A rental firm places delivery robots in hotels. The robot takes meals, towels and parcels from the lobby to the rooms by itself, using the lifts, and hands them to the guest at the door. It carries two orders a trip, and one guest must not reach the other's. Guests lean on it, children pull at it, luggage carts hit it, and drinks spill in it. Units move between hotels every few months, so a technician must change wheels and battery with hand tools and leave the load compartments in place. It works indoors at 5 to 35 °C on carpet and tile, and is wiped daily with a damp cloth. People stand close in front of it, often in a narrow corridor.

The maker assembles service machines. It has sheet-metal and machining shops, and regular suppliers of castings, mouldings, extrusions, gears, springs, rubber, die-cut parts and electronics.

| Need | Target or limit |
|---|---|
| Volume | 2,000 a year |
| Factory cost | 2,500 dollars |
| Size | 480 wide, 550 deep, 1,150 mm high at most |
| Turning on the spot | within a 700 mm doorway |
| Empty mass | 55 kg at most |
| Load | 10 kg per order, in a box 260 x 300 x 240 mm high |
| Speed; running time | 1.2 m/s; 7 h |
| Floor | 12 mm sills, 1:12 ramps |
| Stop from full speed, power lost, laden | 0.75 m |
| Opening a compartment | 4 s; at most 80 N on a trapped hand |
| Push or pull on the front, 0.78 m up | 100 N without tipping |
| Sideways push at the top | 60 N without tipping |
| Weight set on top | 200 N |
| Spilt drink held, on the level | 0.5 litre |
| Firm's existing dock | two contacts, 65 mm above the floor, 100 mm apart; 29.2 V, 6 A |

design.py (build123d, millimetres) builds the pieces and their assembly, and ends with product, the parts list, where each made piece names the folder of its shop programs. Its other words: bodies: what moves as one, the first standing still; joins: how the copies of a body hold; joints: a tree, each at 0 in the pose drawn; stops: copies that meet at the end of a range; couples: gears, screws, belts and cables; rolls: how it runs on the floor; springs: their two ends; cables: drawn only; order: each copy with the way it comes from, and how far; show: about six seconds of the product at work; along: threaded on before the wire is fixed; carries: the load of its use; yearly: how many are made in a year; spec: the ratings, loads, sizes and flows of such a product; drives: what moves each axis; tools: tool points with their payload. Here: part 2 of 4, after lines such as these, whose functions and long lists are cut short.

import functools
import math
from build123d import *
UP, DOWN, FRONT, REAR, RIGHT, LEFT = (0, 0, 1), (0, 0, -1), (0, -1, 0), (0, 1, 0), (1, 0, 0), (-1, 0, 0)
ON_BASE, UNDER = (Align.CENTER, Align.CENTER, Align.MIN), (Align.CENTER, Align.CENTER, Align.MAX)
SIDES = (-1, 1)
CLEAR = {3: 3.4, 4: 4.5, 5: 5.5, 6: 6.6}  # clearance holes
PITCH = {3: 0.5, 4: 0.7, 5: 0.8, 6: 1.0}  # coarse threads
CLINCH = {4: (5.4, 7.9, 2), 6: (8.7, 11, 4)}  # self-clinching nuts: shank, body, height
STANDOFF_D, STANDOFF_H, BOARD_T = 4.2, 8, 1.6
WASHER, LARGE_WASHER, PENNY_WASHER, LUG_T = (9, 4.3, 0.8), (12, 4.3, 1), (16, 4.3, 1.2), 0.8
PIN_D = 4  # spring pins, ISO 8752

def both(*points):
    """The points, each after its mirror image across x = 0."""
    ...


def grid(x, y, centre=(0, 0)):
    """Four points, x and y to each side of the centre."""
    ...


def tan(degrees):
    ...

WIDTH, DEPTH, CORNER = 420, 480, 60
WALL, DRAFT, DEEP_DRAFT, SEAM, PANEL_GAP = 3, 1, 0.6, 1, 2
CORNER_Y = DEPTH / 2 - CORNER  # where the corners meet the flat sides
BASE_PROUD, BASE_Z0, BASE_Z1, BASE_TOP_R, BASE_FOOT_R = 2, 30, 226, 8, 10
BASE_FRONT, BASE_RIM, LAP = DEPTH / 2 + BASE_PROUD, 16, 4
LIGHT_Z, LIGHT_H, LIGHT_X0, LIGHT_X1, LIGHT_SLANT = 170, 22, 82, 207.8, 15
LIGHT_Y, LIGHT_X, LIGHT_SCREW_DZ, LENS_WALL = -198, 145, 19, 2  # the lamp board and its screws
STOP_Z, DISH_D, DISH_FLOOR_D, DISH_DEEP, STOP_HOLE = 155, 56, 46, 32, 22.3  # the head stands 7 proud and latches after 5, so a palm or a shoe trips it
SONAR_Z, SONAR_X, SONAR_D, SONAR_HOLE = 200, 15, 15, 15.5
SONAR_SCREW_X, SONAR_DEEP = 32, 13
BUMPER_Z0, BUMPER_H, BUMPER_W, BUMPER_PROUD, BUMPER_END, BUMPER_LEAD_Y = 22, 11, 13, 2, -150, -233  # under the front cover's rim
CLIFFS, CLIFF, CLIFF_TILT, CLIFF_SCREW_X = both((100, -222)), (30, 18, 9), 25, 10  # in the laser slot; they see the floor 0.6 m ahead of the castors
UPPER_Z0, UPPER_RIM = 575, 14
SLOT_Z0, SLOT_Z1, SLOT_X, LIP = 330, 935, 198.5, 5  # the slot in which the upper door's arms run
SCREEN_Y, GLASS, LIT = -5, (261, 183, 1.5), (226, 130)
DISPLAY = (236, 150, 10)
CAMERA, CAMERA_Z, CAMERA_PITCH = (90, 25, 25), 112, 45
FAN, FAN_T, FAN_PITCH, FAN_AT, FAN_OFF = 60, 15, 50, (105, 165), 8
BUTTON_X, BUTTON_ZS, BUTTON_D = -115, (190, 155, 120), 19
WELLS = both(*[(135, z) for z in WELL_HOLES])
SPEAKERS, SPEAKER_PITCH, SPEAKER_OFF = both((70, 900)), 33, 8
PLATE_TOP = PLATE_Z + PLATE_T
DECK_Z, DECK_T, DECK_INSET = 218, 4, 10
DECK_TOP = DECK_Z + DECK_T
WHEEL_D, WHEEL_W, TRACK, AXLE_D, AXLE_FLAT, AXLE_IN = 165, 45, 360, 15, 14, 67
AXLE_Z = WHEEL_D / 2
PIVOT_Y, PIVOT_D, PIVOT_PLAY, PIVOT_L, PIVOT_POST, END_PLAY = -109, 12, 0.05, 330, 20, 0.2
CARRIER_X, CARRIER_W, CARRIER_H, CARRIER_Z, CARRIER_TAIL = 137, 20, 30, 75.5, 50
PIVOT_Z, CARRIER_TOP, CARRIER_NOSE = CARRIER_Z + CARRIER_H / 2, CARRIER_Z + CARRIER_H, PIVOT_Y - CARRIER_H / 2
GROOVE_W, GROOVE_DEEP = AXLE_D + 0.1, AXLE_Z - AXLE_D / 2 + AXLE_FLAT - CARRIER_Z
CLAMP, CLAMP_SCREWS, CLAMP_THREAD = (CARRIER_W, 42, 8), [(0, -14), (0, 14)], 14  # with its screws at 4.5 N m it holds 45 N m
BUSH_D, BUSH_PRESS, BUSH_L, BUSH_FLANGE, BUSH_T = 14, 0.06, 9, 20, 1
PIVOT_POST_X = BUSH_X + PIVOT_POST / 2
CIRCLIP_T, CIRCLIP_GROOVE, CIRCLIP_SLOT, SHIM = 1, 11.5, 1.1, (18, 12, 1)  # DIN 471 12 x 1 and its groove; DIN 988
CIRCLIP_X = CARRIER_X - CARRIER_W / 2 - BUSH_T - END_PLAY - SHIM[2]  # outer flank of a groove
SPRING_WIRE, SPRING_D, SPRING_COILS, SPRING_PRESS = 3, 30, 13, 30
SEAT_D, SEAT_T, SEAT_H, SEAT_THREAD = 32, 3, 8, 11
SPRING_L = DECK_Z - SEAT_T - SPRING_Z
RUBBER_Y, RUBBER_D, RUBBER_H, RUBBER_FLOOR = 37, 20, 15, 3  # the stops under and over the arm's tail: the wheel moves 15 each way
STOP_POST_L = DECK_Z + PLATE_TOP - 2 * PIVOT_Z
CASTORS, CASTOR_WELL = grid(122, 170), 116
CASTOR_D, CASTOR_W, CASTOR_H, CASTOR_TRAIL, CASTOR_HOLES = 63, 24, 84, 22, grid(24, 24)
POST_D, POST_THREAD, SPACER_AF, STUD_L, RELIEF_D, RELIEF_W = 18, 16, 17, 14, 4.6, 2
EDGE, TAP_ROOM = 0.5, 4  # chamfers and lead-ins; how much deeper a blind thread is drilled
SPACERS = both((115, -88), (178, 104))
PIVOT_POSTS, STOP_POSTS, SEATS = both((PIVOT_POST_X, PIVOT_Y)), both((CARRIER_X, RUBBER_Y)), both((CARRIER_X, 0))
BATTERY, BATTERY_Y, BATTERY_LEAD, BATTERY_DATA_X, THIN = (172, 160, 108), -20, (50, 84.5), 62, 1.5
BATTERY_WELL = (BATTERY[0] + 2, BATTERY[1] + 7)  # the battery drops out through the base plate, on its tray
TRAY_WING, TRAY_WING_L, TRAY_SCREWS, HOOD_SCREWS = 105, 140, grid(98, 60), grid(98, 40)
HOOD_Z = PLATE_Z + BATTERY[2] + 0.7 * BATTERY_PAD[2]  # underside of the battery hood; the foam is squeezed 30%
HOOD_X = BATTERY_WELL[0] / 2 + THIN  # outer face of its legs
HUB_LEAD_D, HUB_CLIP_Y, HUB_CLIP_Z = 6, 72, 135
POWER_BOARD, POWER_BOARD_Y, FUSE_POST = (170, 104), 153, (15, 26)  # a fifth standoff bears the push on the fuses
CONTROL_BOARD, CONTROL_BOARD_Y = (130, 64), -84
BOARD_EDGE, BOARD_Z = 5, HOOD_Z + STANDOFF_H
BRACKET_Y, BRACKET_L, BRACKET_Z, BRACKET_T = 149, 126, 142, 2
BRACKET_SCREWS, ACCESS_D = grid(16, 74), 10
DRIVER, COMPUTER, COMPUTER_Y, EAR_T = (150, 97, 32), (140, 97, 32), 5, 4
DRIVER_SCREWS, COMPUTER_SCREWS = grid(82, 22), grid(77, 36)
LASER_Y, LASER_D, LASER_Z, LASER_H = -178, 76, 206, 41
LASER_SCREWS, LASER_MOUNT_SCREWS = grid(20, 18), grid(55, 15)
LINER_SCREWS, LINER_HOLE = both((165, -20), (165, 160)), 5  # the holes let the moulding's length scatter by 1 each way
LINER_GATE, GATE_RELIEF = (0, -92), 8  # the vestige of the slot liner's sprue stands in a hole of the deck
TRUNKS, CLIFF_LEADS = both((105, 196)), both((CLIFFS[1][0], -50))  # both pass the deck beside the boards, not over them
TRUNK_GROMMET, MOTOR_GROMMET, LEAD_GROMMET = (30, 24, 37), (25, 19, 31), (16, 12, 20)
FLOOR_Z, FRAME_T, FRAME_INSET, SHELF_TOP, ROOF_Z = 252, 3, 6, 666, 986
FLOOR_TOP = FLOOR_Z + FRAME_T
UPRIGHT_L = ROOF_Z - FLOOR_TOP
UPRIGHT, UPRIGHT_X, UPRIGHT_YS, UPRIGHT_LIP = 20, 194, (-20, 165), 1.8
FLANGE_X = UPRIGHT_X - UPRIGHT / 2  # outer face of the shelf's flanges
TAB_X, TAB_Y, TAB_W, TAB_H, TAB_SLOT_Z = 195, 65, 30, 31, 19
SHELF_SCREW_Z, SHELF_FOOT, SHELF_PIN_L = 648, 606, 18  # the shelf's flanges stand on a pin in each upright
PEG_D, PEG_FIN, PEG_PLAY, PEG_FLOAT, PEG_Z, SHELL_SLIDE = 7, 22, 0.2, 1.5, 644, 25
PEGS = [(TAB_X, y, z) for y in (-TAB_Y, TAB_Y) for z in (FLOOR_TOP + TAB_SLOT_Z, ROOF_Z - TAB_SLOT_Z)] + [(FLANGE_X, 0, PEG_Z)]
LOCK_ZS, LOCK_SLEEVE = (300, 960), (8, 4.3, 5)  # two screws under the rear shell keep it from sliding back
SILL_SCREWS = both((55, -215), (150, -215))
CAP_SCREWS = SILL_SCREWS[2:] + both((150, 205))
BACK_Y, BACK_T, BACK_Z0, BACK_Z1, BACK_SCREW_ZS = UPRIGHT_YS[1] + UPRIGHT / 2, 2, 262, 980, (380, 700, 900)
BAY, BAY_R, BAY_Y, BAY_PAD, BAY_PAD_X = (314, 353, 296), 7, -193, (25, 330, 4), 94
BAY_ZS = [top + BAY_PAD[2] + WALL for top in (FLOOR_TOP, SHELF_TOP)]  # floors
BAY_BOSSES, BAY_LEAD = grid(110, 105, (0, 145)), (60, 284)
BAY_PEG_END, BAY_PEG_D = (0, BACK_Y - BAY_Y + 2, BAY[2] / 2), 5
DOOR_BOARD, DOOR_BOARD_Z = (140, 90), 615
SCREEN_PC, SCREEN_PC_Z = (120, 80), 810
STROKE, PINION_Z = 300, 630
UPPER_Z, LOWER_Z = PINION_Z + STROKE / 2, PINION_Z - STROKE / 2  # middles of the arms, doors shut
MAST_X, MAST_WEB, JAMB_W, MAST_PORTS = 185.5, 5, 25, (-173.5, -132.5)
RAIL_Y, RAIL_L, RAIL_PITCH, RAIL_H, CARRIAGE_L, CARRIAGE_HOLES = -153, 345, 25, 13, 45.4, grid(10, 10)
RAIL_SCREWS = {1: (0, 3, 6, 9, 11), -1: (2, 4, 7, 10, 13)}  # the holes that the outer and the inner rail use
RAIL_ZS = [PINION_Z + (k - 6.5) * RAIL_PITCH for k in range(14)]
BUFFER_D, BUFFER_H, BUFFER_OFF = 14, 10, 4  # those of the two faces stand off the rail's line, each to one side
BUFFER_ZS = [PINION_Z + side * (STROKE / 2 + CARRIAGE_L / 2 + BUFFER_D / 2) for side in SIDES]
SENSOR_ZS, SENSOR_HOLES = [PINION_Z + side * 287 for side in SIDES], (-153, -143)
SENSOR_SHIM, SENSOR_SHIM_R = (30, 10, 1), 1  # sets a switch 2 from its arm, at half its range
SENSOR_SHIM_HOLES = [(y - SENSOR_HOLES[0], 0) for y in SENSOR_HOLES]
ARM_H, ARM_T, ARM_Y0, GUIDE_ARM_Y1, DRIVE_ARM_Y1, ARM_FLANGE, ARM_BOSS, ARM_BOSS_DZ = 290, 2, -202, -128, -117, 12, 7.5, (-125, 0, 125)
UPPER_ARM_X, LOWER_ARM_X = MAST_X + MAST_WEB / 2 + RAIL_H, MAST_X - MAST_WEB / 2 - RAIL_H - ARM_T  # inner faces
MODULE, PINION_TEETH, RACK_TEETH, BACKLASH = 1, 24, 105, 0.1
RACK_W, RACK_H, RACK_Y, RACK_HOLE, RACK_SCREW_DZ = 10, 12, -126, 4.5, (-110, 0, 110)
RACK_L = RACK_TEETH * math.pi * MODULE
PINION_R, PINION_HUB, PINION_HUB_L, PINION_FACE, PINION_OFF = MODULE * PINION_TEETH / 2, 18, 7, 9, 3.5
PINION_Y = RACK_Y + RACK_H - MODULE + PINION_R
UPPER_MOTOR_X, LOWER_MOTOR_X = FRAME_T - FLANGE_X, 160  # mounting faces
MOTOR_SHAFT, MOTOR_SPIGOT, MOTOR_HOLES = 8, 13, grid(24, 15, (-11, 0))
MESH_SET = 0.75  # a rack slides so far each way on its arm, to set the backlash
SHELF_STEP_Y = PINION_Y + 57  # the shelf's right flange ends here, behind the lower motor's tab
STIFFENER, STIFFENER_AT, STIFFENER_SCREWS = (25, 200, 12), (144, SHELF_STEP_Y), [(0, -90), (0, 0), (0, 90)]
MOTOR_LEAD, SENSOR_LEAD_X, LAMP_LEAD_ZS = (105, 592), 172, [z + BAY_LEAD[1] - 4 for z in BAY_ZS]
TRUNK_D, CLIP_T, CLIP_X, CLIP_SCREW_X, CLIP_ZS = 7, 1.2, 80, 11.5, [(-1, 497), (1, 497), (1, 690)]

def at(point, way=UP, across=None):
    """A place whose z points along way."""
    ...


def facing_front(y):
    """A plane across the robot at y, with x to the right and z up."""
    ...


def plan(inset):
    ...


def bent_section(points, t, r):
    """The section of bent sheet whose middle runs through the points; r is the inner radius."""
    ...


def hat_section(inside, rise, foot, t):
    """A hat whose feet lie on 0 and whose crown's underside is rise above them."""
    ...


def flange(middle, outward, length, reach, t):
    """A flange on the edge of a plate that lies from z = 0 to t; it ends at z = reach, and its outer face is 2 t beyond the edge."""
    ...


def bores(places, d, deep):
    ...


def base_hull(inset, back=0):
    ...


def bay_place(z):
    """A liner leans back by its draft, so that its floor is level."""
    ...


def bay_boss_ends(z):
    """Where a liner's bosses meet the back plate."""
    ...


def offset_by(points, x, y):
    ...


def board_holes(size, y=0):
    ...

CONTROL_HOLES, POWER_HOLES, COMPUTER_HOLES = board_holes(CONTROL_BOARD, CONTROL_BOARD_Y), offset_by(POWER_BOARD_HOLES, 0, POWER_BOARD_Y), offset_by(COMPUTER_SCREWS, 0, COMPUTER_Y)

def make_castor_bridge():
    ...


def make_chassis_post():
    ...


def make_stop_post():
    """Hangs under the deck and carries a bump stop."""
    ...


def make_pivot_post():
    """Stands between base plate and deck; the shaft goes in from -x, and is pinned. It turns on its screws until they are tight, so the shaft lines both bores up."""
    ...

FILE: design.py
def make_pivot_shaft():
    """Pinned in both posts, and ground for the arms' bushes; a circlip keeps each arm beside its post."""
    with BuildPart() as shaft:
        Cylinder((PIVOT_D - PIVOT_PLAY) / 2, PIVOT_L)
        chamfer(shaft.edges().filter_by(GeomType.CIRCLE), EDGE)
        add(bores([at((PIVOT_D, 0, side * PIVOT_POST_X), RIGHT) for side in SIDES], PIN_D, 2 * PIVOT_D), mode=Mode.SUBTRACT)
        with BuildSketch(Plane.XY.offset(-CIRCLIP_X), Plane.XY.offset(CIRCLIP_X - CIRCLIP_SLOT)):
            Circle(PIVOT_D)
            Circle(CIRCLIP_GROOVE / 2, mode=Mode.SUBTRACT)
        extrude(amount=CIRCLIP_SLOT, mode=Mode.SUBTRACT)
    return shaft.part


def make_spacer():
    """Holds the deck down on a post, and carries the body above the laser slot."""
    high = FLOOR_Z - DECK_TOP
    with BuildPart() as spacer:
        with BuildSketch():
            RegularPolygon(SPACER_AF / 2, 6, major_radius=False)
        extrude(amount=high)
        Cylinder(6 / 2, STUD_L, align=UNDER)
        chamfer(spacer.edges().sort_by(Axis.Z)[0], EDGE)
        with BuildSketch(Plane.XY):  # thread relief
            Circle(4)
            Circle(RELIEF_D / 2, mode=Mode.SUBTRACT)
        extrude(amount=-RELIEF_W, mode=Mode.SUBTRACT)
        add(bores([at((0, 0, high))], 6, POST_THREAD), mode=Mode.SUBTRACT)
        add(bores([at((0, 0, high))], 6 - PITCH[6], POST_THREAD + TAP_ROOM), mode=Mode.SUBTRACT)
    return spacer.part


def make_carrier():
    """The trailing arm; its origin lies under the axle, whose flat bears on the floor of the groove."""
    with BuildPart() as carrier:
        with Locations((0, CARRIER_NOSE)):
            Box(CARRIER_W, CARRIER_TAIL - CARRIER_NOSE, CARRIER_H, align=(Align.CENTER, Align.MIN, Align.MIN))
        Box(2 * CARRIER_W, GROOVE_W, GROOVE_DEEP, align=ON_BASE, mode=Mode.SUBTRACT)
        with Locations(*[at((side * CARRIER_W / 2, PIVOT_Y, CARRIER_H / 2), (side, 0, 0)) for side in SIDES]):
            CounterSinkHole(BUSH_D / 2, BUSH_D / 2 + EDGE, CARRIER_W, 90)  # H7, for a bush from each side
        for taps, d, thread, room in (([at((x, y, 0), DOWN) for x, y in CLAMP_SCREWS], 6, CLAMP_THREAD, TAP_ROOM), ([at((0, 0, CARRIER_H))], 5, SEAT_THREAD, 3 * PITCH[5])):
            add(bores(taps, d, thread), mode=Mode.SUBTRACT)
            add(bores(taps, d - PITCH[d], thread + room), mode=Mode.SUBTRACT)
    return carrier.part


def make_axle_clamp():
    with BuildPart() as clamp:
        Box(*CLAMP, align=UNDER)
        with Locations(*CLAMP_SCREWS):
            Hole(CLEAR[6] / 2)
    return clamp.part


def make_spring_seat():
    """A flange for the spring's end, and a hollow spigot in its coils."""
    with BuildPart() as seat:
        Cylinder(SEAT_D / 2, SEAT_T, align=ON_BASE)
        for r, taper, mode in ((SPRING_D / 2 - SPRING_WIRE - 0.2, 5, Mode.ADD), (SPRING_D / 2 - SPRING_WIRE - 2.7, -DRAFT, Mode.SUBTRACT)):
            with BuildSketch(Plane.XY.offset(SEAT_T)):
                Circle(r)
            extrude(amount=SEAT_H - SEAT_T, taper=taper, mode=mode)
        Hole(CLEAR[5] / 2)
    return seat.part


def make_tube(d, bore, length):
    with BuildPart() as tube:
        Cylinder(d / 2, length, align=ON_BASE)
        Hole(bore / 2)
    return tube.part


def make_spring():
    return make_tube(SPRING_D, SPRING_D - 2 * SPRING_WIRE, SPRING_L)


def make_battery_tray():
    """A hatch under the base plate; the battery stands between its flanges."""
    with BuildPart() as tray:
        with BuildSketch():
            Rectangle(BATTERY[0] - 10, BATTERY[1] - 2)
            RectangleRounded(2 * TRAY_WING, TRAY_WING_L, 3)
            with Locations(*TRAY_SCREWS):
                Circle(CLEAR[4] / 2, mode=Mode.SUBTRACT)
        extrude(amount=THIN)
        for side in SIDES:
            add(flange((0, side * (BATTERY[1] / 2 - 1)), (0, side, 0), BATTERY[0] - 10, 22, THIN))
    return tray.part


def make_battery_hood():
    """Holds the battery down and carries the computer and the control board; an ear on each leg takes the clip of a hub motor's lead."""
    rise, ear = HOOD_Z - PLATE_TOP, (HUB_CLIP_Y - BATTERY_Y, HUB_CLIP_Z - CLIP_SCREW_X - PLATE_TOP)
    with BuildPart() as hood:
        extrude(Plane.XZ * hat_section(BATTERY_WELL[0], rise, TRAY_WING, THIN), amount=TRAY_WING_L / 2, both=True, dir=REAR)
        with BuildSketch(Plane.XY.offset(rise)):
            with Locations((0, -8)):
                RectangleRounded(BATTERY[0] - 10, BATTERY[1] + 22, 4)
        extrude(amount=THIN)
        with BuildSketch(Plane.YZ.offset(-HOOD_X), Plane.YZ.offset(HOOD_X - THIN)):
            with Locations((ear[0] - 10, ear[1] + 2)):
                RectangleRounded(40, 24, 4)
            with Locations(ear):
                Circle(CLINCH[4][0] / 2, mode=Mode.SUBTRACT)
        extrude(amount=THIN)
        for d, points in ((CLEAR[4], HOOD_SCREWS), (STANDOFF_D, offset_by(CONTROL_HOLES + COMPUTER_HOLES, 0, -BATTERY_Y))):
            with Locations(*points):
                Hole(d / 2)
    return hood.part


def make_electronics_bracket():
    """The power board stands on it, behind the fuse hatch, and the motor driver hangs under it."""
    rise = BRACKET_Z - BRACKET_T - PLATE_TOP
    with BuildPart() as bracket:
        extrude(Plane.YZ * hat_section(BRACKET_L - 2 * BRACKET_T, rise, 82, BRACKET_T), amount=38, both=True, dir=RIGHT)
        with BuildSketch(Plane.XY.offset(rise)):
            with Locations((0, POWER_BOARD_Y - BRACKET_Y)):
                RectangleRounded(POWER_BOARD[0] + 12, POWER_BOARD[1] + 2, 5)
        extrude(amount=BRACKET_T)
        for d, points in ((CLEAR[4], BRACKET_SCREWS), (CLEAR[4], DRIVER_SCREWS), (STANDOFF_D, offset_by(POWER_HOLES, 0, -BRACKET_Y))):
            with Locations(*points):
                Hole(d / 2)
        for way, d in ((REAR, CLEAR[3]), (FRONT, ACCESS_D)):  # the camera's screws, and the way to them through the other leg
            add(bores([at((side * CAMERA_PITCH / 2, way[1] * BRACKET_L, CAMERA_Z - PLATE_TOP), way) for side in SIDES], d, BRACKET_L), mode=Mode.SUBTRACT)
    return bracket.part


DECK_M4 = LINER_SCREWS + offset_by(LASER_MOUNT_SCREWS, 0, LASER_Y)


def make_deck():
    with BuildPart() as deck:
        with BuildSketch():
            add(plan(DECK_INSET))
            with Locations((0, LASER_Y)):
                Circle(LASER_D / 2 + 3, mode=Mode.SUBTRACT)
        extrude(amount=DECK_T)
        for d, points in ((CLEAR[6], SPACERS + PIVOT_POSTS + STOP_POSTS), (5, SEATS), (4, DECK_M4), (TRUNK_GROMMET[0], TRUNKS), (LEAD_GROMMET[0], CLIFF_LEADS), (GATE_RELIEF, [LINER_GATE])):
            with Locations(*points):
                Hole(d / 2)
    return deck.part


def make_laser_mount():
    """Hangs under the deck, crown down."""
    with BuildPart() as mount:
        extrude(Plane.XZ * hat_section(LASER_D + 8, DECK_Z - LASER_Z, 62, BRACKET_T), amount=25, both=True, dir=REAR)
        for d, points in ((CLEAR[4], LASER_MOUNT_SCREWS), (CLEAR[3], LASER_SCREWS)):
            with Locations(*points):
                Hole(d / 2)
    return mount.part


# ---------------------------------------------------------------- body frame
UPRIGHTS = both(*[(UPRIGHT_X, y) for y in UPRIGHT_YS])
FRAME_SCREWS = UPRIGHTS + both(*[(MAST_X, y) for y in MAST_PORTS])
CLIFF_SCREWS = [p for centre in CLIFFS for p in offset_by(both((CLIFF_SCREW_X, 0)), *centre)]


def make_end_plate():
    """The floor of the body, and turned over, its roof."""
    edge = TAB_X - 2 * FRAME_T
    with BuildPart() as plate:
        with BuildSketch():
            add(plan(FRAME_INSET))
            with Locations(*grid(edge + 20, TAB_Y)):
                Rectangle(40, TAB_W + 2 * FRAME_T, mode=Mode.SUBTRACT)
            with Locations(*grid(edge, TAB_Y - TAB_W / 2 - FRAME_T / 2), *grid(edge, TAB_Y + TAB_W / 2 + FRAME_T / 2)):  # bend reliefs
                SlotOverall(3 * FRAME_T, FRAME_T, mode=Mode.SUBTRACT)
        extrude(amount=FRAME_T)
        for x, y in grid(edge, TAB_Y):
            add(flange((x, y), RIGHT if x > 0 else LEFT, TAB_W, FRAME_T + TAB_H, FRAME_T))
        with BuildSketch(Plane.YZ):  # the side shells' pegs slide in from the rear
            with Locations(*both((TAB_Y, FRAME_T + TAB_SLOT_Z))):
                with Locations((TAB_W / 2, 0)):
                    SlotCenterToCenter(TAB_W, PEG_D + 2 * PEG_FLOAT)
                    RegularPolygon(PEG_D, 4)  # lead-in
        extrude(amount=WIDTH, both=True, mode=Mode.SUBTRACT)
        for d, points in ((CLEAR[5], FRAME_SCREWS), (CLEAR[6], SPACERS), (4, SILL_SCREWS + CAP_SCREWS[2:]), (CLEAR[3], CLIFF_SCREWS), (TRUNK_GROMMET[0], TRUNKS)):
            with Locations(*points):
                Hole(d / 2)
    return plate.part


def motor_place(x):
    """A door motor lies level with its can to the rear, and its shaft points outward."""
    return at((x, PINION_Y, PINION_Z), RIGHT if x > 0 else LEFT, FRONT)


def make_shelf():
    """Carries the upper bay; the door motors hang on its flanges. Its origin lies on its underside."""
    z, t, y0, y1 = SHELF_TOP - FRAME_T, FRAME_T, BAY_Y + FRAME_T, BACK_Y - 1
    narrow, wide, tab0, tab1, step = LOWER_MOTOR_X - t, FLANGE_X - 2 * t, PINION_Y - 21, PINION_Y + 45, SHELF_STEP_Y
    reach = SHELF_FOOT - z
    with BuildPart() as shelf:
        with BuildSketch():
            Polygon((-narrow, y0), (narrow, y0), (narrow, step), (wide, step), (wide, y1), (-wide, y1), (-wide, tab0), (-narrow, tab0), align=None)
            with Locations(*offset_by(STIFFENER_SCREWS, *STIFFENER_AT)):
                Circle(CLEAR[4] / 2, mode=Mode.SUBTRACT)
        extrude(amount=t)
        add(flange((0, y0), FRONT, 2 * narrow, UPPER_Z0 - z, t))
        add(flange((narrow, (tab0 + tab1) / 2), RIGHT, tab1 - tab0, reach, t))
        add(flange((wide, (step + y1) / 2), RIGHT, y1 - step, reach, t))
        add(flange((-wide, (tab0 + y1) / 2), LEFT, y1 - tab0, reach, t))
        for x in (UPPER_MOTOR_X, LOWER_MOTOR_X):
            with BuildSketch(Plane(Pos(0, 0, -z) * motor_place(x))):
                Circle(MOTOR_SPIGOT / 2 + 0.1)
                with Locations(*MOTOR_HOLES):
                    Circle(CLEAR[4] / 2)
            extrude(amount=t, mode=Mode.SUBTRACT)
        with BuildSketch(Plane.YZ.offset(-WIDTH / 2)):
            with Locations(*[(y, SHELF_SCREW_Z - z) for y in UPRIGHT_YS]):
                Circle(CLEAR[4] / 2)
            with Locations((SHELL_SLIDE, PEG_Z - z)):  # keyhole for a side shell's middle peg
                Circle(PENNY_WASHER[0] / 2 + 0.5)
                with Locations((-SHELL_SLIDE / 2, 0)):
                    SlotCenterToCenter(SHELL_SLIDE, PEG_D + 0.3)
        extrude(amount=WIDTH, mode=Mode.SUBTRACT)
    return shelf.part


def make_shelf_stiffener():
    """Lies under the shelf, across the gap between the lower motor's tab and the right flange, so that the pinion stays in its rack under load"""
    with BuildPart() as bar:
        Box(*STIFFENER, align=UNDER)
        with Locations(*STIFFENER_SCREWS):
            Hole(4 / 2)
    return bar.part


def upright_outline():
    """The corners of the 20 x 20 profile with four 5 mm slots."""
    h, lip = UPRIGHT / 2, UPRIGHT / 2 - UPRIGHT_LIP
    side = [(h, -h + 1), (h, -2.6), (lip, -2.6), (lip, -5.4), (6.6, -5.4), (3.9, -2.7), (3.9, 2.7), (6.6, 5.4), (lip, 5.4), (lip, 2.6), (h, 2.6), (h, h - 1)]
    return [p for c, s in ((1, 0), (0, 1), (-1, 0), (0, -1)) for p in [(x * c - y * s, x * s + y * c) for x, y in side]]


def mast_outline():
    """The corners of the mast: the jamb, a screw port, the web for the rails, a second port."""
    w, jamb = MAST_WEB / 2, -CORNER_Y
    a, b = MAST_PORTS
    half = [(JAMB_W / 2, jamb), (JAMB_W / 2, jamb + 2.5), (5, jamb + 2.5), (5, a + 2.5), (w, a + 5), (w, b - 5), (5, b - 2.5), (5, b + 2.5), (w, b + 5)]
    return half + [(-x, y) for x, y in half[::-1]]


PORT_D, PORT_THREAD = 5 - PITCH[5], 14


def profile(outline, ports):
    with BuildPart() as bar:
        with BuildSketch():
            Polygon(*outline, align=None)
            with Locations(*ports):
                Circle(PORT_D / 2, mode=Mode.SUBTRACT)
        extrude(amount=UPRIGHT_L, dir=UP)
        add(bores([at((*p, z), way) for p in ports for z, way in ((0, DOWN), (UPRIGHT_L, UP))], 5, PORT_THREAD), mode=Mode.SUBTRACT)
    return bar.part


SHELF_PIN_Z = SHELF_FOOT - PIN_D / 2


def make_upright():
    with BuildPart() as upright:
        add(profile(upright_outline(), [(0, 0)]))
        add(bores([at((UPRIGHT / 2, 0, SHELF_PIN_Z - FLOOR_TOP), RIGHT)], PIN_D, UPRIGHT), mode=Mode.SUBTRACT)
    return upright.part


MAST_M3 = [(RAIL_Y, RAIL_ZS[k]) for ks in RAIL_SCREWS.values() for k in ks] + [(RAIL_Y + face * BUFFER_OFF, z) for face in SIDES for z in BUFFER_ZS] + [(y, z) for z in SENSOR_ZS for y in SENSOR_HOLES]


def make_mast():
    with BuildPart() as mast:
        add(profile(mast_outline(), [(0, y) for y in MAST_PORTS]))
        add(bores([at((MAST_WEB, y, z - FLOOR_TOP), RIGHT) for y, z in MAST_M3], 3, 2 * MAST_WEB), mode=Mode.SUBTRACT)
    return mast.part


BACK_STANDOFFS = board_holes(DOOR_BOARD, DOOR_BOARD_Z) + board_holes(SCREEN_PC, SCREEN_PC_Z)
BACK_GROMMETS = both(*[(SENSOR_LEAD_X, z) for z in SENSOR_ZS]) + [(BAY_LEAD[0], z) for z in LAMP_LEAD_ZS]
BACK_CLINCHES = WELLS + [(side * (CLIP_X + CLIP_SCREW_X), z) for side, z in CLIP_ZS]


def make_back_plate():
    """Braces the frame, holds the liners and carries the door board and the screen's computer. Its y is the robot's z."""
    half = UPRIGHT_X + 9
    side = [(FLANGE_X, BACK_Z0), (FLANGE_X, SLOT_Z0 + 5), (half, SLOT_Z0 + 25), (half, SLOT_Z1 - 15), (FLANGE_X, SLOT_Z1 + 5), (FLANGE_X, BACK_Z1)]  # clear of the side shells' locks
    with BuildPart() as plate:
        with BuildSketch() as outline:
            Polygon(*[(-x, z) for x, z in side[::-1]], *side, align=None)
            fillet(outline.vertices(), 4)
        extrude(amount=BACK_T, dir=UP)
        liner_holes = [(x, z) for bay in BAY_ZS for x, y, z in bay_boss_ends(bay)]
        pegs = [(0, (bay_place(bay) * Pos(BAY_PEG_END)).position.Z) for bay in BAY_ZS]
        for d, points in ((CLEAR[4], both(*[(UPRIGHT_X, z) for z in BACK_SCREW_ZS])), (4, liner_holes), (BAY_PEG_D + 0.5, pegs), (CLINCH[4][0], BACK_CLINCHES), (STANDOFF_D, BACK_STANDOFFS), (LEAD_GROMMET[0], BACK_GROMMETS), (MOTOR_GROMMET[0], both(MOTOR_LEAD))):
            with Locations(*points):
                Hole(d / 2)
    return plate.part


# ---------------------------------------------------------------- door gear
ARM_M3 = [(RACK_Y + RACK_HOLE, dz) for dz in RACK_SCREW_DZ]


def make_door_arm(driven):
    """The blade lies from x = 0 outward; the door is screwed to its flange. A driven arm is wider, for the rack."""
    with BuildPart() as arm:
        extrude(bent_section([(-ARM_FLANGE, ARM_Y0 + ARM_T / 2), (ARM_T / 2, ARM_Y0 + ARM_T / 2), (ARM_T / 2, DRIVE_ARM_Y1 if driven else GUIDE_ARM_Y1)], ARM_T, ARM_T), amount=ARM_H / 2, both=True, dir=UP)
        with BuildSketch(Plane.YZ):
            with Locations((RAIL_Y, -75), (RAIL_Y, 75)):
                RectangleRounded(32, 94, 10)
            with Locations(*offset_by(CARRIAGE_HOLES, RAIL_Y, 0)):
                Circle(CLEAR[3] / 2)
            if driven:
                with Locations(*ARM_M3):
                    SlotCenterToCenter(2 * MESH_SET, CLEAR[3])
        extrude(amount=ARM_T, mode=Mode.SUBTRACT)
        add(bores([at((-ARM_BOSS, ARM_Y0 + ARM_T, dz), REAR) for dz in ARM_BOSS_DZ], 3.3, ARM_T), mode=Mode.SUBTRACT)
    return arm.part


def make_sensor_shim():
    with BuildPart() as shim:
        with BuildSketch():
            RectangleRounded(*SENSOR_SHIM[:2], SENSOR_SHIM_R)
            with Locations(*SENSOR_SHIM_HOLES):
                Circle(CLEAR[3] / 2, mode=Mode.SUBTRACT)
        extrude(amount=SENSOR_SHIM[2])
    return shim.part


def make_rack():
    """Along z, its back on y = 0, a gap at its middle."""
    step, lean = math.pi * MODULE, tan(20)
    line, half = RACK_H - MODULE, (math.pi * MODULE / 2 + BACKLASH) / 2
    gap = [(line + h * MODULE, k * (half + h * MODULE * lean)) for h, k in ((1, -1), (-1.25, -1), (-1.25, 1), (1, 1))]
    with BuildPart() as rack:
        with BuildSketch(Plane.YZ.offset(-RACK_W / 2)):
            Polygon((0, -RACK_L / 2), (RACK_H, -RACK_L / 2), *[(y, z + (k - RACK_TEETH // 2) * step) for k in range(RACK_TEETH) for y, z in gap], (RACK_H, RACK_L / 2), (0, RACK_L / 2), align=None)
        extrude(amount=RACK_W, dir=RIGHT)
        add(bores([at((RACK_W, RACK_HOLE, dz), RIGHT) for dz in RACK_SCREW_DZ], 3, 2 * RACK_W), mode=Mode.SUBTRACT)
    return rack.part

def make_pinion():
    """Involute teeth, one of them on +x, above the hub's set screw."""
    base, root, tip = PINION_R * math.cos(math.radians(20)), PINION_R - 1.25 * MODULE, PINION_R + MODULE
    involute = lambda r: math.tan(a := math.acos(min(base / r, 1))) - a
    half = lambda r: (math.pi * MODULE / 2 - BACKLASH) / (2 * PINION_R) + involute(PINION_R) - involute(r)
    point = lambda r, k: (r * math.cos(half(r)), k * r * math.sin(half(r)))
    with BuildSketch() as tooth:
        with BuildLine():
            for k in SIDES:
                Line(point(root - 0.2, k), point(base, k))
                ThreePointArc(point(base, k), point(PINION_R, k), point(tip, k))
            RadiusArc(point(tip, 1), point(tip, -1), tip)
            Line(point(root - 0.2, -1), point(root - 0.2, 1))
        make_face()
    with BuildPart() as pinion:
        Cylinder(PINION_HUB / 2, PINION_HUB_L, align=ON_BASE)
        with BuildSketch(Plane.XY.offset(PINION_HUB_L)):
            Circle(root)
            with PolarLocations(0, PINION_TEETH):
                add(tooth.sketch)
        extrude(amount=PINION_FACE)
        Hole(MOTOR_SHAFT / 2)  # H7
        Cone(MOTOR_SHAFT / 2 + EDGE, MOTOR_SHAFT / 2, EDGE, align=ON_BASE, mode=Mode.SUBTRACT)
        add(bores([at((PINION_HUB, 0, PINION_HUB_L / 2), RIGHT)], 4, PINION_HUB), mode=Mode.SUBTRACT)
    return pinion.part


# ---------------------------------------------------------------- circuit boards
LAMP_BOARD, LAMP_HOLES = (106, 2 * LIGHT_SCREW_DZ + 10), [(0, -LIGHT_SCREW_DZ), (0, LIGHT_SCREW_DZ)]


def make_board(size, holes=None):
    with BuildPart() as board:
        with BuildSketch():
            RectangleRounded(*size, 3)
            with Locations(*(holes or board_holes(size))):
                Circle(3.2 / 2, mode=Mode.SUBTRACT)
        extrude(amount=BOARD_T)
    return board.part


# ---------------------------------------------------------------- bought units
def turned(*points):
    """A solid of revolution about z, from (r, z) corners."""
    with BuildPart() as solid:
        with BuildSketch(Plane.XZ):
            Polygon(*points, align=None)
        revolve(axis=Axis.Z)
    return solid.part


def make_hub_axle():
    """The hub motor's origin is the middle of its tyre."""
    shoulder = CARRIER_X + CARRIER_W / 2 - TRACK / 2
    with BuildPart() as axle:
        add(turned((0, 19.5), (0, -8), (4, -8), (4, -AXLE_IN), (7, -AXLE_IN), (7.5, 0.5 - AXLE_IN), (7.5, shoulder), (10, shoulder), (10, -22.2), (7.5, -22.2), (7.5, 19.5)))
        with Locations((AXLE_FLAT - AXLE_D / 2, 0, shoulder)):
            Box(5, AXLE_D, AXLE_IN, align=(Align.MIN, Align.CENTER, Align.MAX), mode=Mode.SUBTRACT)
    return axle.part


def make_hub_stator():
    with BuildPart() as stator:
        add(turned((7.5, -12), (54, -12), (54, 12), (39, 12), (39, -9), (13, -9), (13, 10), (7.5, 10)))
        with PolarLocations(54, 27):
            Box(20, 2.5, 30, mode=Mode.SUBTRACT)
    return stator.part


def make_hub_brake():
    """Coil, springs and armature, and the end plate that they press the disc against; drawn released."""
    return turned((13, -9), (38, -9), (38, 10.4), (23, 10.4), (23, 8.4), (36.5, 8.4), (36.5, 6), (13, 6))


def make_hub_brake_disc():
    return turned((16, 6.2), (36, 6.2), (36, 8.2), (20, 8.2), (20, 11), (16, 11))


def make_hub_magnets():
    with BuildPart() as ring:
        add(turned((54.6, -12), (61, -12), (61, 12), (54.6, 12)))
        with PolarLocations(54.6, 30):
            Box(6, 1, 30, mode=Mode.SUBTRACT)
    return ring.part


def make_hub_shell():
    return turned((10.2, -25), (10.2, -22), (16, -22), (16, -13), (20, -13), (22, -20), (61, -16), (61, 16), (22, 19.5), (20, 11), (16, 11), (16, 20), (13, 20), (13, 21.5), (0, 21.5), (0, 24.5), (22, 24.5), (58, 21), (65, 21), (65, -21), (58, -21), (22, -25))


def make_hub_bearing():
    return turned((7.52, 0), (10.2, 0), (10.2, 0.5), (13.8, 0.5), (13.8, 0), (16, 0), (16, 9), (13.8, 9), (13.8, 8.5), (10.2, 8.5), (10.2, 9), (7.52, 9))


def make_tyre():
    with BuildPart() as tyre:
        Cylinder(WHEEL_D / 2, WHEEL_W)
        fillet(tyre.edges().filter_by(GeomType.CIRCLE), 8)
        Hole(65)
        for z in (-6, 6):
            add(turned((AXLE_Z - 2, z - 1), (AXLE_Z + 1, z - 1), (AXLE_Z + 1, z + 1), (AXLE_Z - 2, z + 1)), mode=Mode.SUBTRACT)
        with Locations((0, 0, -17), (0, 0, 17)):
            with PolarLocations(AXLE_Z, 24, 7.5):
                Box(5, 2.5, 14, mode=Mode.SUBTRACT)
    return tyre.part


CASTOR_AXLE = (-CASTOR_TRAIL, 0, CASTOR_D / 2 - CASTOR_H)


def make_castor_plate():
    with BuildPart() as plate:
        with BuildSketch():
            RectangleRounded(60, 60, 5)
            with Locations(*CASTOR_HOLES):
                Circle(6.2 / 2, mode=Mode.SUBTRACT)
        extrude(amount=-2)
        add(turned((0, -2), (0, -14), (3.6, -14), (5.8, -12.05), (4, -12.05), (4, -5.95), (18.4, -5.95), (14.4, -2)))  # upper race and king pin
    return plate.part


def make_castor_fork():
    inside, (x, _, z) = CASTOR_W + 3, CASTOR_AXLE
    with BuildPart() as fork:
        extrude(Plane.YZ * bent_section([(-inside / 2 - 1, -CASTOR_H), (-inside / 2 - 1, -11), (inside / 2 + 1, -11), (inside / 2 + 1, -CASTOR_H)], 2, 3), amount=CASTOR_D, both=True, dir=RIGHT)
        with BuildSketch(Plane.XZ) as side:
            Polygon((-20, -10), (x - 9, z - 8), (x + 6, z - 8), (20, -18), (20, -10), align=None)
            fillet(side.vertices().group_by(Axis.Y)[0], 6)
        extrude(amount=CASTOR_D, both=True, mode=Mode.INTERSECT)
        add(turned((4, -10), (20, -10), (18.4, -6), (4, -6)))  # lower race
        Cylinder(4.05, 30, mode=Mode.SUBTRACT)
        with Locations(at(CASTOR_AXLE, REAR)):
            Cylinder(3, inside + 10)
        for k in SIDES:
            with BuildSketch(Plane(at((x, k * (inside / 2 + 2), z), (0, k, 0)))):
                RegularPolygon(5, 6, major_radius=False)
            extrude(amount=3)
    return fork.part


def make_castor_wheel():
    with BuildPart() as wheel:
        with Locations(at(CASTOR_AXLE, REAR)):
            Cylinder(CASTOR_D / 2, CASTOR_W)
        fillet(wheel.edges().filter_by(GeomType.CIRCLE), 4)
        with Locations(at(CASTOR_AXLE, REAR)):
            with Locations((0, 0, -CASTOR_W / 2), (0, 0, CASTOR_W / 2)):
                Cylinder(22, 6, mode=Mode.SUBTRACT)
            Cylinder(9, CASTOR_W + 2.6)
            Cylinder(3.05, 2 * CASTOR_W, mode=Mode.SUBTRACT)
    return wheel.part


def make_bush():
    r, outer, body = PIVOT_D / 2 + 0.02, (BUSH_D + BUSH_PRESS) / 2, BUSH_T - BUSH_L
    return turned((r, body), (outer - 0.5, body), (outer, body + 0.8), (outer, 0), (BUSH_FLANGE / 2, 0), (BUSH_FLANGE / 2, BUSH_T), (r + 0.3, BUSH_T), (r, BUSH_T - 0.3))


def make_battery():
    with BuildPart() as pack:
        Box(*BATTERY, align=ON_BASE)
        fillet(pack.edges(), 4)
        for x, r in ((BATTERY_LEAD[0], 7), (BATTERY_DATA_X, 4)):  # glands of its power and data leads
            with Locations(at((x, BATTERY[1] / 2, BATTERY_LEAD[1]), REAR)):
                Cylinder(r, 6, align=ON_BASE)
    return pack.part


def cased_unit(size, screws, hole, sockets):
    """A finned case with four ears on z = 0, and sockets (side, y, width) in its two ends."""
    with BuildPart() as case:
        Box(*size, align=ON_BASE)
        fillet(case.edges().filter_by(Axis.X).group_by(Axis.Z)[-1], 3)
        with Locations((0, 0, size[2])):
            with GridLocations(1, 8, 1, 10):
                Box(size[0], 4, 8, mode=Mode.SUBTRACT)
        with BuildSketch():
            with Locations(*[(x - math.copysign(2, x), y) for x, y in screws]):
                RectangleRounded(16, 14, 2)
            with Locations(*screws):
                Circle(hole / 2, mode=Mode.SUBTRACT)
        extrude(amount=EAR_T)
        for side, y, w in sockets:
            with Locations((side * size[0] / 2, y, 18)):
                Box(4, w, 11)
                with Locations((side * 2, 0, 0)):
                    Box(4, w - 2, 9, mode=Mode.SUBTRACT)
    return case.part


def make_motor_driver():
    return cased_unit(DRIVER, DRIVER_SCREWS, 4, [(-1, 36, 16), (1, 36, 16), (-1, 0, 16), (1, 0, 12)])


def make_computer():
    return cased_unit(COMPUTER, COMPUTER_SCREWS, CLEAR[3], [(side, y, 14) for side in SIDES for y in (-22, 0, 22)])


def make_laser():
    with BuildPart() as laser:
        add(turned((0, 0), (LASER_D / 2, 0), (LASER_D / 2, 19), (30, 19), (30, 20.5), (36, 20.5), (35, LASER_H - 2), (33, LASER_H), (0, LASER_H)))
        with Locations((0, -35, 31)):  # window
            Box(44, 16, 10, mode=Mode.SUBTRACT)
        with Locations((0, LASER_D / 2, 5)):  # socket
            Box(10, 8, 5, mode=Mode.SUBTRACT)
        add(bores([at((x, y, 0), DOWN) for x, y in LASER_SCREWS], 3, 6), mode=Mode.SUBTRACT)
    return laser.part


def make_camera():
    with BuildPart() as camera:
        with BuildSketch():
            RectangleRounded(*CAMERA[:2], 5)
        extrude(amount=CAMERA[2])
        add(bores([at((x, 0, CAMERA[2])) for x in (-30, -5, 12, 30)], 9, 1), mode=Mode.SUBTRACT)
        add(bores([at((side * CAMERA_PITCH / 2, 0, 0), DOWN) for side in SIDES], 3, 6), mode=Mode.SUBTRACT)
    return camera.part


def make_sonar():
    """Two heads on a board; they look along z."""
    with BuildPart() as sonar:
        with BuildSketch():
            RectangleRounded(2 * SONAR_SCREW_X + 10, 20, 2)
            with Locations(*both((SONAR_SCREW_X, 0))):
                Circle(3.2 / 2, mode=Mode.SUBTRACT)
        extrude(amount=-BOARD_T)
        with Locations(*both((SONAR_X, 0))):
            Cylinder(SONAR_D / 2, SONAR_DEEP, align=ON_BASE)
        add(bores([at((side * SONAR_X, 0, SONAR_DEEP)) for side in SIDES], SONAR_D - 2, 0.6), mode=Mode.SUBTRACT)
        with Locations((0, 0, -BOARD_T)):  # socket
            Box(12, 6, 7, align=UNDER)
    return sonar.part


def make_cliff_sensor():
    """Hangs from z = 0; its window looks forward and down."""
    wide, deep, high = CLIFF
    lean = high * tan(CLIFF_TILT)
    with BuildPart() as sensor:
        with BuildSketch(Plane.YZ):
            Polygon((-deep / 2, 0), (lean - deep / 2, -high), (deep / 2, -high), (deep / 2, 0), align=None)
        extrude(amount=wide / 2, both=True)
        with Locations(at((0, (lean - deep) / 2, -high / 2), (0, -1, -tan(CLIFF_TILT)))):
            Box(12, 5, 0.5, align=UNDER, mode=Mode.SUBTRACT)
        add(bores([at((side * CLIFF_SCREW_X, 0, 0)) for side in SIDES], 3, 6.5), mode=Mode.SUBTRACT)
    return sensor.part


def make_bumper():
    """A rubber switching strip, as it lies round the front cover's foot."""
    wide, deep, r = WIDTH + 2 * (1 + BUMPER_PROUD), 2 * (BASE_FRONT + BUMPER_PROUD), CORNER + BASE_PROUD + BUMPER_PROUD
    with BuildPart() as strip:
        with BuildSketch(Plane.XY.offset(BUMPER_Z0)):
            RectangleRounded(wide, deep, r)
        extrude(amount=BUMPER_H)
        fillet(strip.edges().filter_by(Plane.XY), 3)
        with BuildSketch():
            RectangleRounded(wide - 2 * BUMPER_W, deep - 2 * BUMPER_W, r - BUMPER_W)
        extrude(amount=BASE_Z1, mode=Mode.SUBTRACT)
        split(bisect_by=facing_front(BUMPER_END), keep=Keep.TOP)
        add(base_hull(0), mode=Mode.SUBTRACT)
    return strip.part


def make_stop_body():
    return turned((0, -13), (11, -13), (11, 0), (14.75, 0), (14.75, 10), (13.75, 11), (9.1, 11), (9.1, 4), (0, 4))


def make_stop_head():
    with BuildPart() as head:
        add(turned((0, 9), (9, 9), (9, 20), (15, 20), (15, 39), (0, 39)))
        fillet(head.edges().filter_by(GeomType.CIRCLE).sort_by(Axis.Z)[-1], 7)
    return head.part


def make_stop_contacts():
    with BuildPart() as contacts:
        with Locations((0, 0, -13)):
            Box(29.5, 29.5, 6, align=UNDER)
        with Locations((-5, 0, -19), (5, 0, -19)):
            Box(9.7, 38, 28, align=UNDER)
        add(bores([at((x, y, -47), DOWN) for x, y in grid(5, 14)], 6.5, 2), mode=Mode.SUBTRACT)
    return contacts.part


def make_button():
    with BuildPart() as button:
        add(turned((0, -30), (8, -30), (8, -16), (BUTTON_D / 2, -16), (BUTTON_D / 2, 0), (11, 0), (11, 1), (10, 2), (7.5, 2), (7.5, 1), (7.25, 1), (7.25, 2.3), (0, 2.3)))
        with Locations((-4.75, 0, -30), (4.75, 0, -30)):
            Box(0.5, 2.8, 7, align=UNDER)
    return button.part


def make_service_socket():
    with BuildPart() as socket:
        add(turned((0, -30), (8, -30), (8, -16), (BUTTON_D / 2, -16), (BUTTON_D / 2, 0), (11, 0), (11, 2), (0, 2)))
        with Locations((0, 0, 2)):  # USB-A mouth
            Box(12.5, 5.1, 10, align=UNDER, mode=Mode.SUBTRACT)
    return socket.part


def make_fan():
    with BuildPart() as fan:
        with BuildSketch():
            RectangleRounded(FAN, FAN, 4)
            Circle(28.5, mode=Mode.SUBTRACT)
            with Locations(*grid(FAN_PITCH / 2, FAN_PITCH / 2)):
                Circle(4.3 / 2, mode=Mode.SUBTRACT)
        extrude(amount=FAN_T)
        Cylinder(14.5, FAN_T - 1, align=ON_BASE)
        with PolarLocations(21.5, 3):
            Box(16, 3, 2.4, align=ON_BASE)
        with Locations((0, 0, 8.5)):
            with PolarLocations(20, 7):
                Box(14, 13, 1, rotation=(40, 0, 0))
    return fan.part


def make_speaker():
    with BuildPart() as speaker:
        with BuildSketch():
            RectangleRounded(40, 40, 3)
            with Locations(*grid(SPEAKER_PITCH / 2, SPEAKER_PITCH / 2)):
                Circle(3.2 / 2, mode=Mode.SUBTRACT)
        extrude(amount=2.3)
        add(turned((0, -18), (15, -18), (15, -8), (18.5, 0), (0, 0)))
        add(turned((0, -2), (5, -4), (17, 2.3), (0, 2.3)), mode=Mode.SUBTRACT)  # cone
    return speaker.part


def make_screen_glass():
    with BuildPart() as glass:
        with BuildSketch():
            RectangleRounded(*GLASS[:2], 6)
            Rectangle(*LIT, mode=Mode.SUBTRACT)
        extrude(amount=-GLASS[2])
    return glass.part


def make_display():
    with BuildPart() as display:
        Box(*LIT, GLASS[2], align=UNDER)
        with Locations((0, 0, -GLASS[2])):
            Box(*DISPLAY, align=UNDER)
    return display.part


def make_screen_computer():
    with BuildPart() as module:
        add(make_board(SCREEN_PC))
        with Locations((0, 0, BOARD_T)):
            Box(40, 40, 10, align=ON_BASE)  # heat sink
            with Locations(*grid(32, 32), *grid(8, 32)):  # sockets
                Box(14, 10, 8, align=ON_BASE)
    return module.part


def make_block(*size):
    with BuildPart() as block:
        Box(*size, align=ON_BASE)
    return block.part


def rail_section(play):
    w, n, h = 6 + play, 5 + play, 8
    half = [(w, -play), (w, 3.6), (n, 4.6), (n, 5.4), (w, 6.4), (w, 7.6 + play), (w - 0.4, h + play)]
    with BuildSketch(Plane.YZ) as section:
        Polygon(*half, *[(-y, z) for y, z in half[::-1]], align=None)
    return section.sketch


def make_rail():
    with BuildPart() as rail:
        extrude(rail_section(0), amount=RAIL_L / 2, both=True)
        with Locations(*[(z - PINION_Z, 0, 8) for z in RAIL_ZS]):
            CounterBoreHole(3.5 / 2, 3, 4.5)
    return rail.part


def make_carriage():
    with BuildPart() as carriage:
        with Locations((0, 0, 3)):
            Box(32.4, 27, RAIL_H - 3, align=ON_BASE)
            Box(CARRIAGE_L, 26.2, RAIL_H - 3.5, align=ON_BASE)
        extrude(rail_section(0.05), amount=CARRIAGE_L, both=True, mode=Mode.SUBTRACT)
        add(bores([at((x, y, RAIL_H)) for x, y in CARRIAGE_HOLES], 3, 3.5), mode=Mode.SUBTRACT)
    return carriage.part


def make_buffer():
    return turned((1.65, 0), (BUFFER_D / 2, 0), (BUFFER_D / 2, BUFFER_H - 0.5), (BUFFER_D / 2 - 0.5, BUFFER_H), (3.4, BUFFER_H), (3.4, 2.2), (1.65, 2.2))


def make_rubber_stop():
    return turned((3.2, 0), (RUBBER_D / 2, 0), (RUBBER_D / 2, RUBBER_H), (6, RUBBER_H), (6, RUBBER_FLOOR), (3.2, RUBBER_FLOOR))


def make_door_sensor():
    """Flat inductive switch: x runs from its head to its lead."""
    with BuildPart() as sensor:
        with Locations((-14, 0, 0)):
            Box(28, 10, 6, align=(Align.MIN, Align.CENTER, Align.MIN))
            Box(10, 10, 10, align=(Align.MIN, Align.CENTER, Align.MIN))
        with Locations(*[(y - SENSOR_HOLES[0], 0) for y in SENSOR_HOLES]):
            Hole(3.2 / 2)
    return sensor.part


def make_door_gearbox():
    with BuildPart() as gearbox:
        with BuildSketch():
            with Locations((-11, 0)):
                RectangleRounded(58, 40, 3)
        extrude(amount=-33)
        Cylinder(MOTOR_SPIGOT / 2, 1, align=ON_BASE)
        Hole(MOTOR_SHAFT / 2 + 0.05)
        add(bores([at((x, y, 0)) for x, y in MOTOR_HOLES], 4, 6), mode=Mode.SUBTRACT)
    return gearbox.part


def make_door_motor_can():
    with BuildPart() as can:
        with Locations(at((-40, 0, -16.5), LEFT)):
            Cylinder(31.5 / 2, 52, align=ON_BASE)
            Cylinder(12, 60, align=ON_BASE)  # Hall encoder
    return can.part


def make_door_motor_shaft():
    with BuildPart() as shaft:
        with Locations((0, 0, -33)):
            Cylinder(MOTOR_SHAFT / 2 - 0.015, 48, align=ON_BASE)
        chamfer(shaft.edges().filter_by(GeomType.CIRCLE), 0.4)
        with Locations((MOTOR_SHAFT / 2 - 1, 0, 3)):  # flat
            Box(2, MOTOR_SHAFT, 12, align=(Align.MIN, Align.CENTER, Align.MIN), mode=Mode.SUBTRACT)
    return shaft.part


# ---------------------------------------------------------------- standard parts
def keyed(screw, across, top, deep):
    with BuildPart() as part:
        add(screw)
        with BuildSketch(Plane.XY.offset(top)):
            RegularPolygon(across / 2, 6, major_radius=False)
        extrude(amount=-deep, mode=Mode.SUBTRACT)
    return part.part


def shank(d, length):
    return [(0, -length), (0.39 * d, -length), (d / 2, 0.11 * d - length), (d / 2, 0)]


@functools.cache
def make_button_screw(d, length):
    head, key = {3: (5.7, 2), 4: (7.6, 2.5), 5: (9.5, 3), 6: (10.5, 4)}[d]
    return keyed(turned(*shank(d, length), (head / 2, 0), (head / 2, 0.08 * d), (0.44 * head, 0.26 * d), (0.25 * head, 0.55 * d), (0, 0.55 * d)), key, 0.55 * d, 0.35 * d)


def make_cap_screw(d, length):
    return keyed(turned(*shank(d, length), (2.75, 0), (2.75, d - 0.3), (2.5, d), (0, d)), 2.5, d, d / 2)


def make_set_screw(d, length):
    return keyed(turned(*shank(d, length), (0, 0)), d / 2, 0, d / 2)


@functools.cache
def make_tapping_screw(d, length):
    with BuildPart() as screw:
        add(turned((0, -length), (0.1 * d, -length), (d / 2, 0.8 * d - length), (d / 2, 0), (0.95 * d, 0), (0.95 * d, 0.48 * d), (0.63 * d, 0.83 * d), (0, 0.83 * d)))
        with Locations((0, 0, 0.83 * d)):
            Box(d, 0.22 * d, 0.45 * d, align=UNDER, mode=Mode.SUBTRACT)
            Box(0.22 * d, d, 0.45 * d, align=UNDER, mode=Mode.SUBTRACT)
    return screw.part


def make_clinch_nut(d):
    hole, body, high = CLINCH[d]
    return turned((d / 2, -0.9), (hole / 2, -0.9), (hole / 2, 0), (body / 2, 0), (body / 2, high), (d / 2, high))


def make_panel_nut(d, across, high):
    with BuildPart() as nut:
        with BuildSketch():
            RegularPolygon(across / 2, 6, major_radius=False)
            Circle(d / 2, mode=Mode.SUBTRACT)
        extrude(amount=high)
    return nut.part


def make_slot_nut():
    with BuildPart() as nut:
        with BuildSketch(Plane.YZ.offset(-4)):
            Polygon((-4, 0), (-4, -2.4), (-2.7, -3.7), (2.7, -3.7), (4, -2.4), (4, 0), (2.4, 0), (2.4, 0.8), (-2.4, 0.8), (-2.4, 0), align=None)
        extrude(amount=11.5)
        with Locations((5.9, 0, -3.3)):  # the sprung ball, which presses on the slot's floor
            Sphere(1)
        Hole(4 / 2)
    return nut.part


def make_spring_pin(length):
    with BuildPart() as pin:
        Cylinder(PIN_D / 2, length, align=UNDER)
        chamfer(pin.edges().filter_by(GeomType.CIRCLE), 0.75, 0.4)
        Hole(PIN_D / 2 - 0.8)
        with Locations((0, -PIN_D / 2)):
            Box(0.5, PIN_D, length, align=UNDER, mode=Mode.SUBTRACT)
    return pin.part


def make_circlip():
    """DIN 471, as it sits in its groove; its gap is at -y."""
    inner, lug, lug_w, back, gap, eye = CIRCLIP_GROOVE / 2, 3.3, 3.4, 1.8, 3.3, 1.7
    across = (gap + lug_w) / 2
    with BuildPart() as ring:
        with BuildSketch():
            with Locations((0, 0.2 * back)):
                Circle(inner + 0.8 * back)
            with Locations(*both((across, -0.6 * inner))):
                Rectangle(lug_w, inner + lug, align=(Align.CENTER, Align.MAX))
            Circle(inner + lug, mode=Mode.INTERSECT)
            Circle(inner, mode=Mode.SUBTRACT)
            Rectangle(gap, inner + 2 * lug, align=(Align.CENTER, Align.MAX), mode=Mode.SUBTRACT)
            with Locations(*both((across, -math.sqrt((inner + lug - eye) ** 2 - across**2)))):
                Circle(eye / 2, mode=Mode.SUBTRACT)
        extrude(amount=CIRCLIP_T)
    return ring.part


def make_ring_terminal():
    with BuildPart() as terminal:
        with BuildSketch():
            Circle(8.5 / 2)
            Rectangle(9, 4, align=(Align.MIN, Align.CENTER))
            Circle(4.3 / 2, mode=Mode.SUBTRACT)
        extrude(amount=LUG_T)
        with Locations(at((7.8, 0, 2.45), RIGHT)):
            Cylinder(4.9 / 2, 10.5, align=ON_BASE)
    return terminal.part


def make_grommet(hole, bore, rim, t):
    """The panel lies from z = 0 down to -t; the tapered lip goes through it."""
    r = hole / 2
    return turned((bore / 2, -t - 3), (r - 0.8, -t - 3), (r + 0.7, -t - 0.5), (r + 0.7, -t), (r, -t), (r, 0), (rim / 2, 0), (rim / 2, 1.2), (rim / 2 - 0.8, 2), (bore / 2, 2))


def make_cable_clip(d):
    """The cable runs along y above x = 0."""
    r, bend = (d + CLIP_T) / 2, 1 + CLIP_T / 2
    loop, leg, end = r + CLIP_T / 2, 1.5 * CLIP_T + 0.2, CLIP_SCREW_X + 5
    fall = math.degrees(math.asin((loop - leg - bend) / (r + bend)))
    knee = (r + bend) * math.cos(math.radians(fall))
    with BuildPart() as clip:
        with BuildLine(Plane.XZ) as band:
            Line((end, CLIP_T / 2), (0, CLIP_T / 2))
            CenterArc((0, loop), r, -90, -270 - fall)
            CenterArc((knee, leg + bend), bend, 180 - fall, 90 + fall)
            Line((knee, leg), (end, leg))
        with BuildSketch(at((end, 0, CLIP_T / 2), LEFT)):
            Rectangle(10, CLIP_T)
        sweep(path=band.line)
        with Locations((CLIP_SCREW_X, 0)):
            Cylinder(4.4 / 2, 10, mode=Mode.SUBTRACT)
        fillet(clip.edges().filter_by(Axis.Z).group_by(Axis.X)[-1], 4)
    return clip.part


# ---------------------------------------------------------------- places
TURNED = Rot(0, 0, 180)  # for what is drawn facing -y and stands at the rear
HUBS = [at((side * TRACK / 2, 0, AXLE_Z), (side, 0, 0), UP) for side in SIDES]
CASTOR_PLACES = [Pos(x, y, CASTOR_H) * Rot(0, 0, -90) for x, y in CASTORS]
CASTOR_BOLTS = [p for centre in CASTORS for p in offset_by(CASTOR_HOLES, *centre)]
BUSHES = [at((side * CARRIER_X + face * CARRIER_W / 2, PIVOT_Y, PIVOT_Z), (face, 0, 0)) for side in SIDES for face in SIDES]
CIRCLIPS = [at((side * CIRCLIP_X, PIVOT_Y, PIVOT_Z), (-side, 0, 0), (0, side, 0)) for side in SIDES]  # lugs upward
STOP = at((0, DISH_DEEP - BASE_FRONT, STOP_Z), FRONT)
RAILS = [(face, at((side * (MAST_X + face * MAST_WEB / 2), RAIL_Y, PINION_Z), (side * face, 0, 0), UP)) for face in (1, -1) for side in SIDES]
CARRIAGES = [place * Pos(face * STROKE / 2, 0, 0) for face, place in RAILS]
ARMS = [Pos(side * x, 0, z) * Rot(0, 90 - 90 * side, 0) for x, z in ((UPPER_ARM_X, UPPER_Z), (LOWER_ARM_X, LOWER_Z)) for side in SIDES]
RACKS = [(RACK_W / 2 - UPPER_ARM_X, RACK_Y, UPPER_Z), (LOWER_ARM_X + ARM_T + RACK_W / 2, RACK_Y, LOWER_Z)]
MOTORS = [motor_place(UPPER_MOTOR_X), motor_place(LOWER_MOTOR_X)]
PINION_TURN = math.degrees(math.remainder(STROKE / 2, math.pi * MODULE) / PINION_R)  # a tooth in the nearest gap
SHAFTS = [place * Rot(0, 0, turn + PINION_TURN) for place, turn in zip(MOTORS, (90, -90))]  # set screws upward
BUFFERS = [at((side * (MAST_X + face * MAST_WEB / 2), RAIL_Y + face * BUFFER_OFF, z), (side * face, 0, 0)) for face in (1, -1) for side in SIDES for z in BUFFER_ZS]
SENSOR_SEATS = [at((side * MAST_X + MAST_WEB / 2, SENSOR_HOLES[0], z), RIGHT) for side in SIDES for z in SENSOR_ZS]
SENSORS = [seat * Pos(0, 0, SENSOR_SHIM[2]) for seat in SENSOR_SEATS]
SHELF_NUTS = [at((side * FLANGE_X, y, SHELF_SCREW_Z), (-side, 0, 0), UP) for side in SIDES for y in UPRIGHT_YS]
BACK_NUTS = [at((side * UPRIGHT_X, BACK_Y, z), REAR, UP) for z in BACK_SCREW_ZS for side in SIDES]
LOCKS = [at((side * UPRIGHT_X, BACK_Y, z), REAR, UP) for z in LOCK_ZS for side in SIDES]
PEG_ENDS = [at((side * (x - FRAME_T - PEG_PLAY), y, z), (-side, 0, 0)) for side in SIDES for x, y, z in PEGS]
SEAT_PLACES = [at((x, y, z), way) for z, way in ((CARRIER_TOP, UP), (DECK_Z, DOWN)) for x, y in SEATS]
RUBBERS = [at((x, y, z), way) for z, way in ((PLATE_TOP, UP), (DECK_Z - STOP_POST_L, DOWN)) for x, y in STOP_POSTS]
BACK_BOARD_Y, POWER_Z = BACK_Y + STANDOFF_H, BRACKET_Z - BRACKET_T + STANDOFF_H
POWER_PLACE, CONTROL_PLACE = Pos(0, POWER_BOARD_Y, POWER_Z), Pos(0, CONTROL_BOARD_Y, BOARD_Z)
DOOR_BOARD_PLACE, SCREEN_PC_PLACE = at((0, BACK_BOARD_Y, DOOR_BOARD_Z), REAR, LEFT), at((0, BACK_BOARD_Y, SCREEN_PC_Z), REAR, LEFT)
LAMP_PLACES = [at((side * LIGHT_X, LIGHT_Y + BOARD_T, LIGHT_Z), FRONT) for side in SIDES]
CLIPS = [at((side * CLIP_X, BACK_Y + BACK_T, z), REAR, (side, 0, 0)) for side, z in CLIP_ZS]
HUB_CLIPS = [at((side * HOOD_X, HUB_CLIP_Y, HUB_CLIP_Z), (side, 0, 0), DOWN) for side in SIDES]
BAY_LAMPS = [bay_place(z) * Pos(0, 0, BAY[2]) * Rot(-DEEP_DRAFT, 0, 0) * Pos(0, 25, 0) * Rot(180, 0, 0) for z in BAY_ZS]
SPEAKER_Y = WALL + SPEAKER_OFF + 2.3 - DEPTH / 2


def cover_screw_z(y):
    return BASE_Z0 - (BASE_FRONT + 1 - abs(y)) * tan(DEEP_DRAFT) - 0.02


if __name__ == "__main__":
    m3, m4, m5, m6 = [functools.partial(make_button_screw, d) for d in (3, 4, 5, 6)]
    tapping = make_tapping_screw
    castor_bridge, castor_plate, castor_fork, castor_wheel = make_castor_bridge(), make_castor_plate(), make_castor_fork(), make_castor_wheel()
    pivot_post, carrier, axle_clamp, bush, spring, spring_seat = make_pivot_post(), make_carrier(), make_axle_clamp(), make_bush(), make_spring(), make_spring_seat()
    rubber_stop, stop_post, shaft_pin, shelf_pin, hub_brake, brake_disc = make_rubber_stop(), make_stop_post(), make_spring_pin(PIVOT_POST), make_spring_pin(SHELF_PIN_L), make_hub_brake(), make_hub_brake_disc()
    hub_axle, hub_stator, hub_magnets, hub_shell, hub_bearing, tyre = make_hub_axle(), make_hub_stator(), make_hub_magnets(), make_hub_shell(), make_hub_bearing(), make_tyre()
    chassis_post, spacer, end_plate, upright, mast = make_chassis_post(), make_spacer(), make_end_plate(), make_upright(), make_mast()
    drive_arm, guide_arm = make_door_arm(True), make_door_arm(False)
    rail, carriage, rack, pinion, buffer, door_sensor = make_rail(), make_carriage(), make_rack(), make_pinion(), make_buffer(), make_door_sensor()
    gearbox, motor_can, motor_shaft, set_screw, rail_screw = make_door_gearbox(), make_door_motor_can(), make_door_motor_shaft(), make_set_screw(4, 5), make_cap_screw(3, 8)
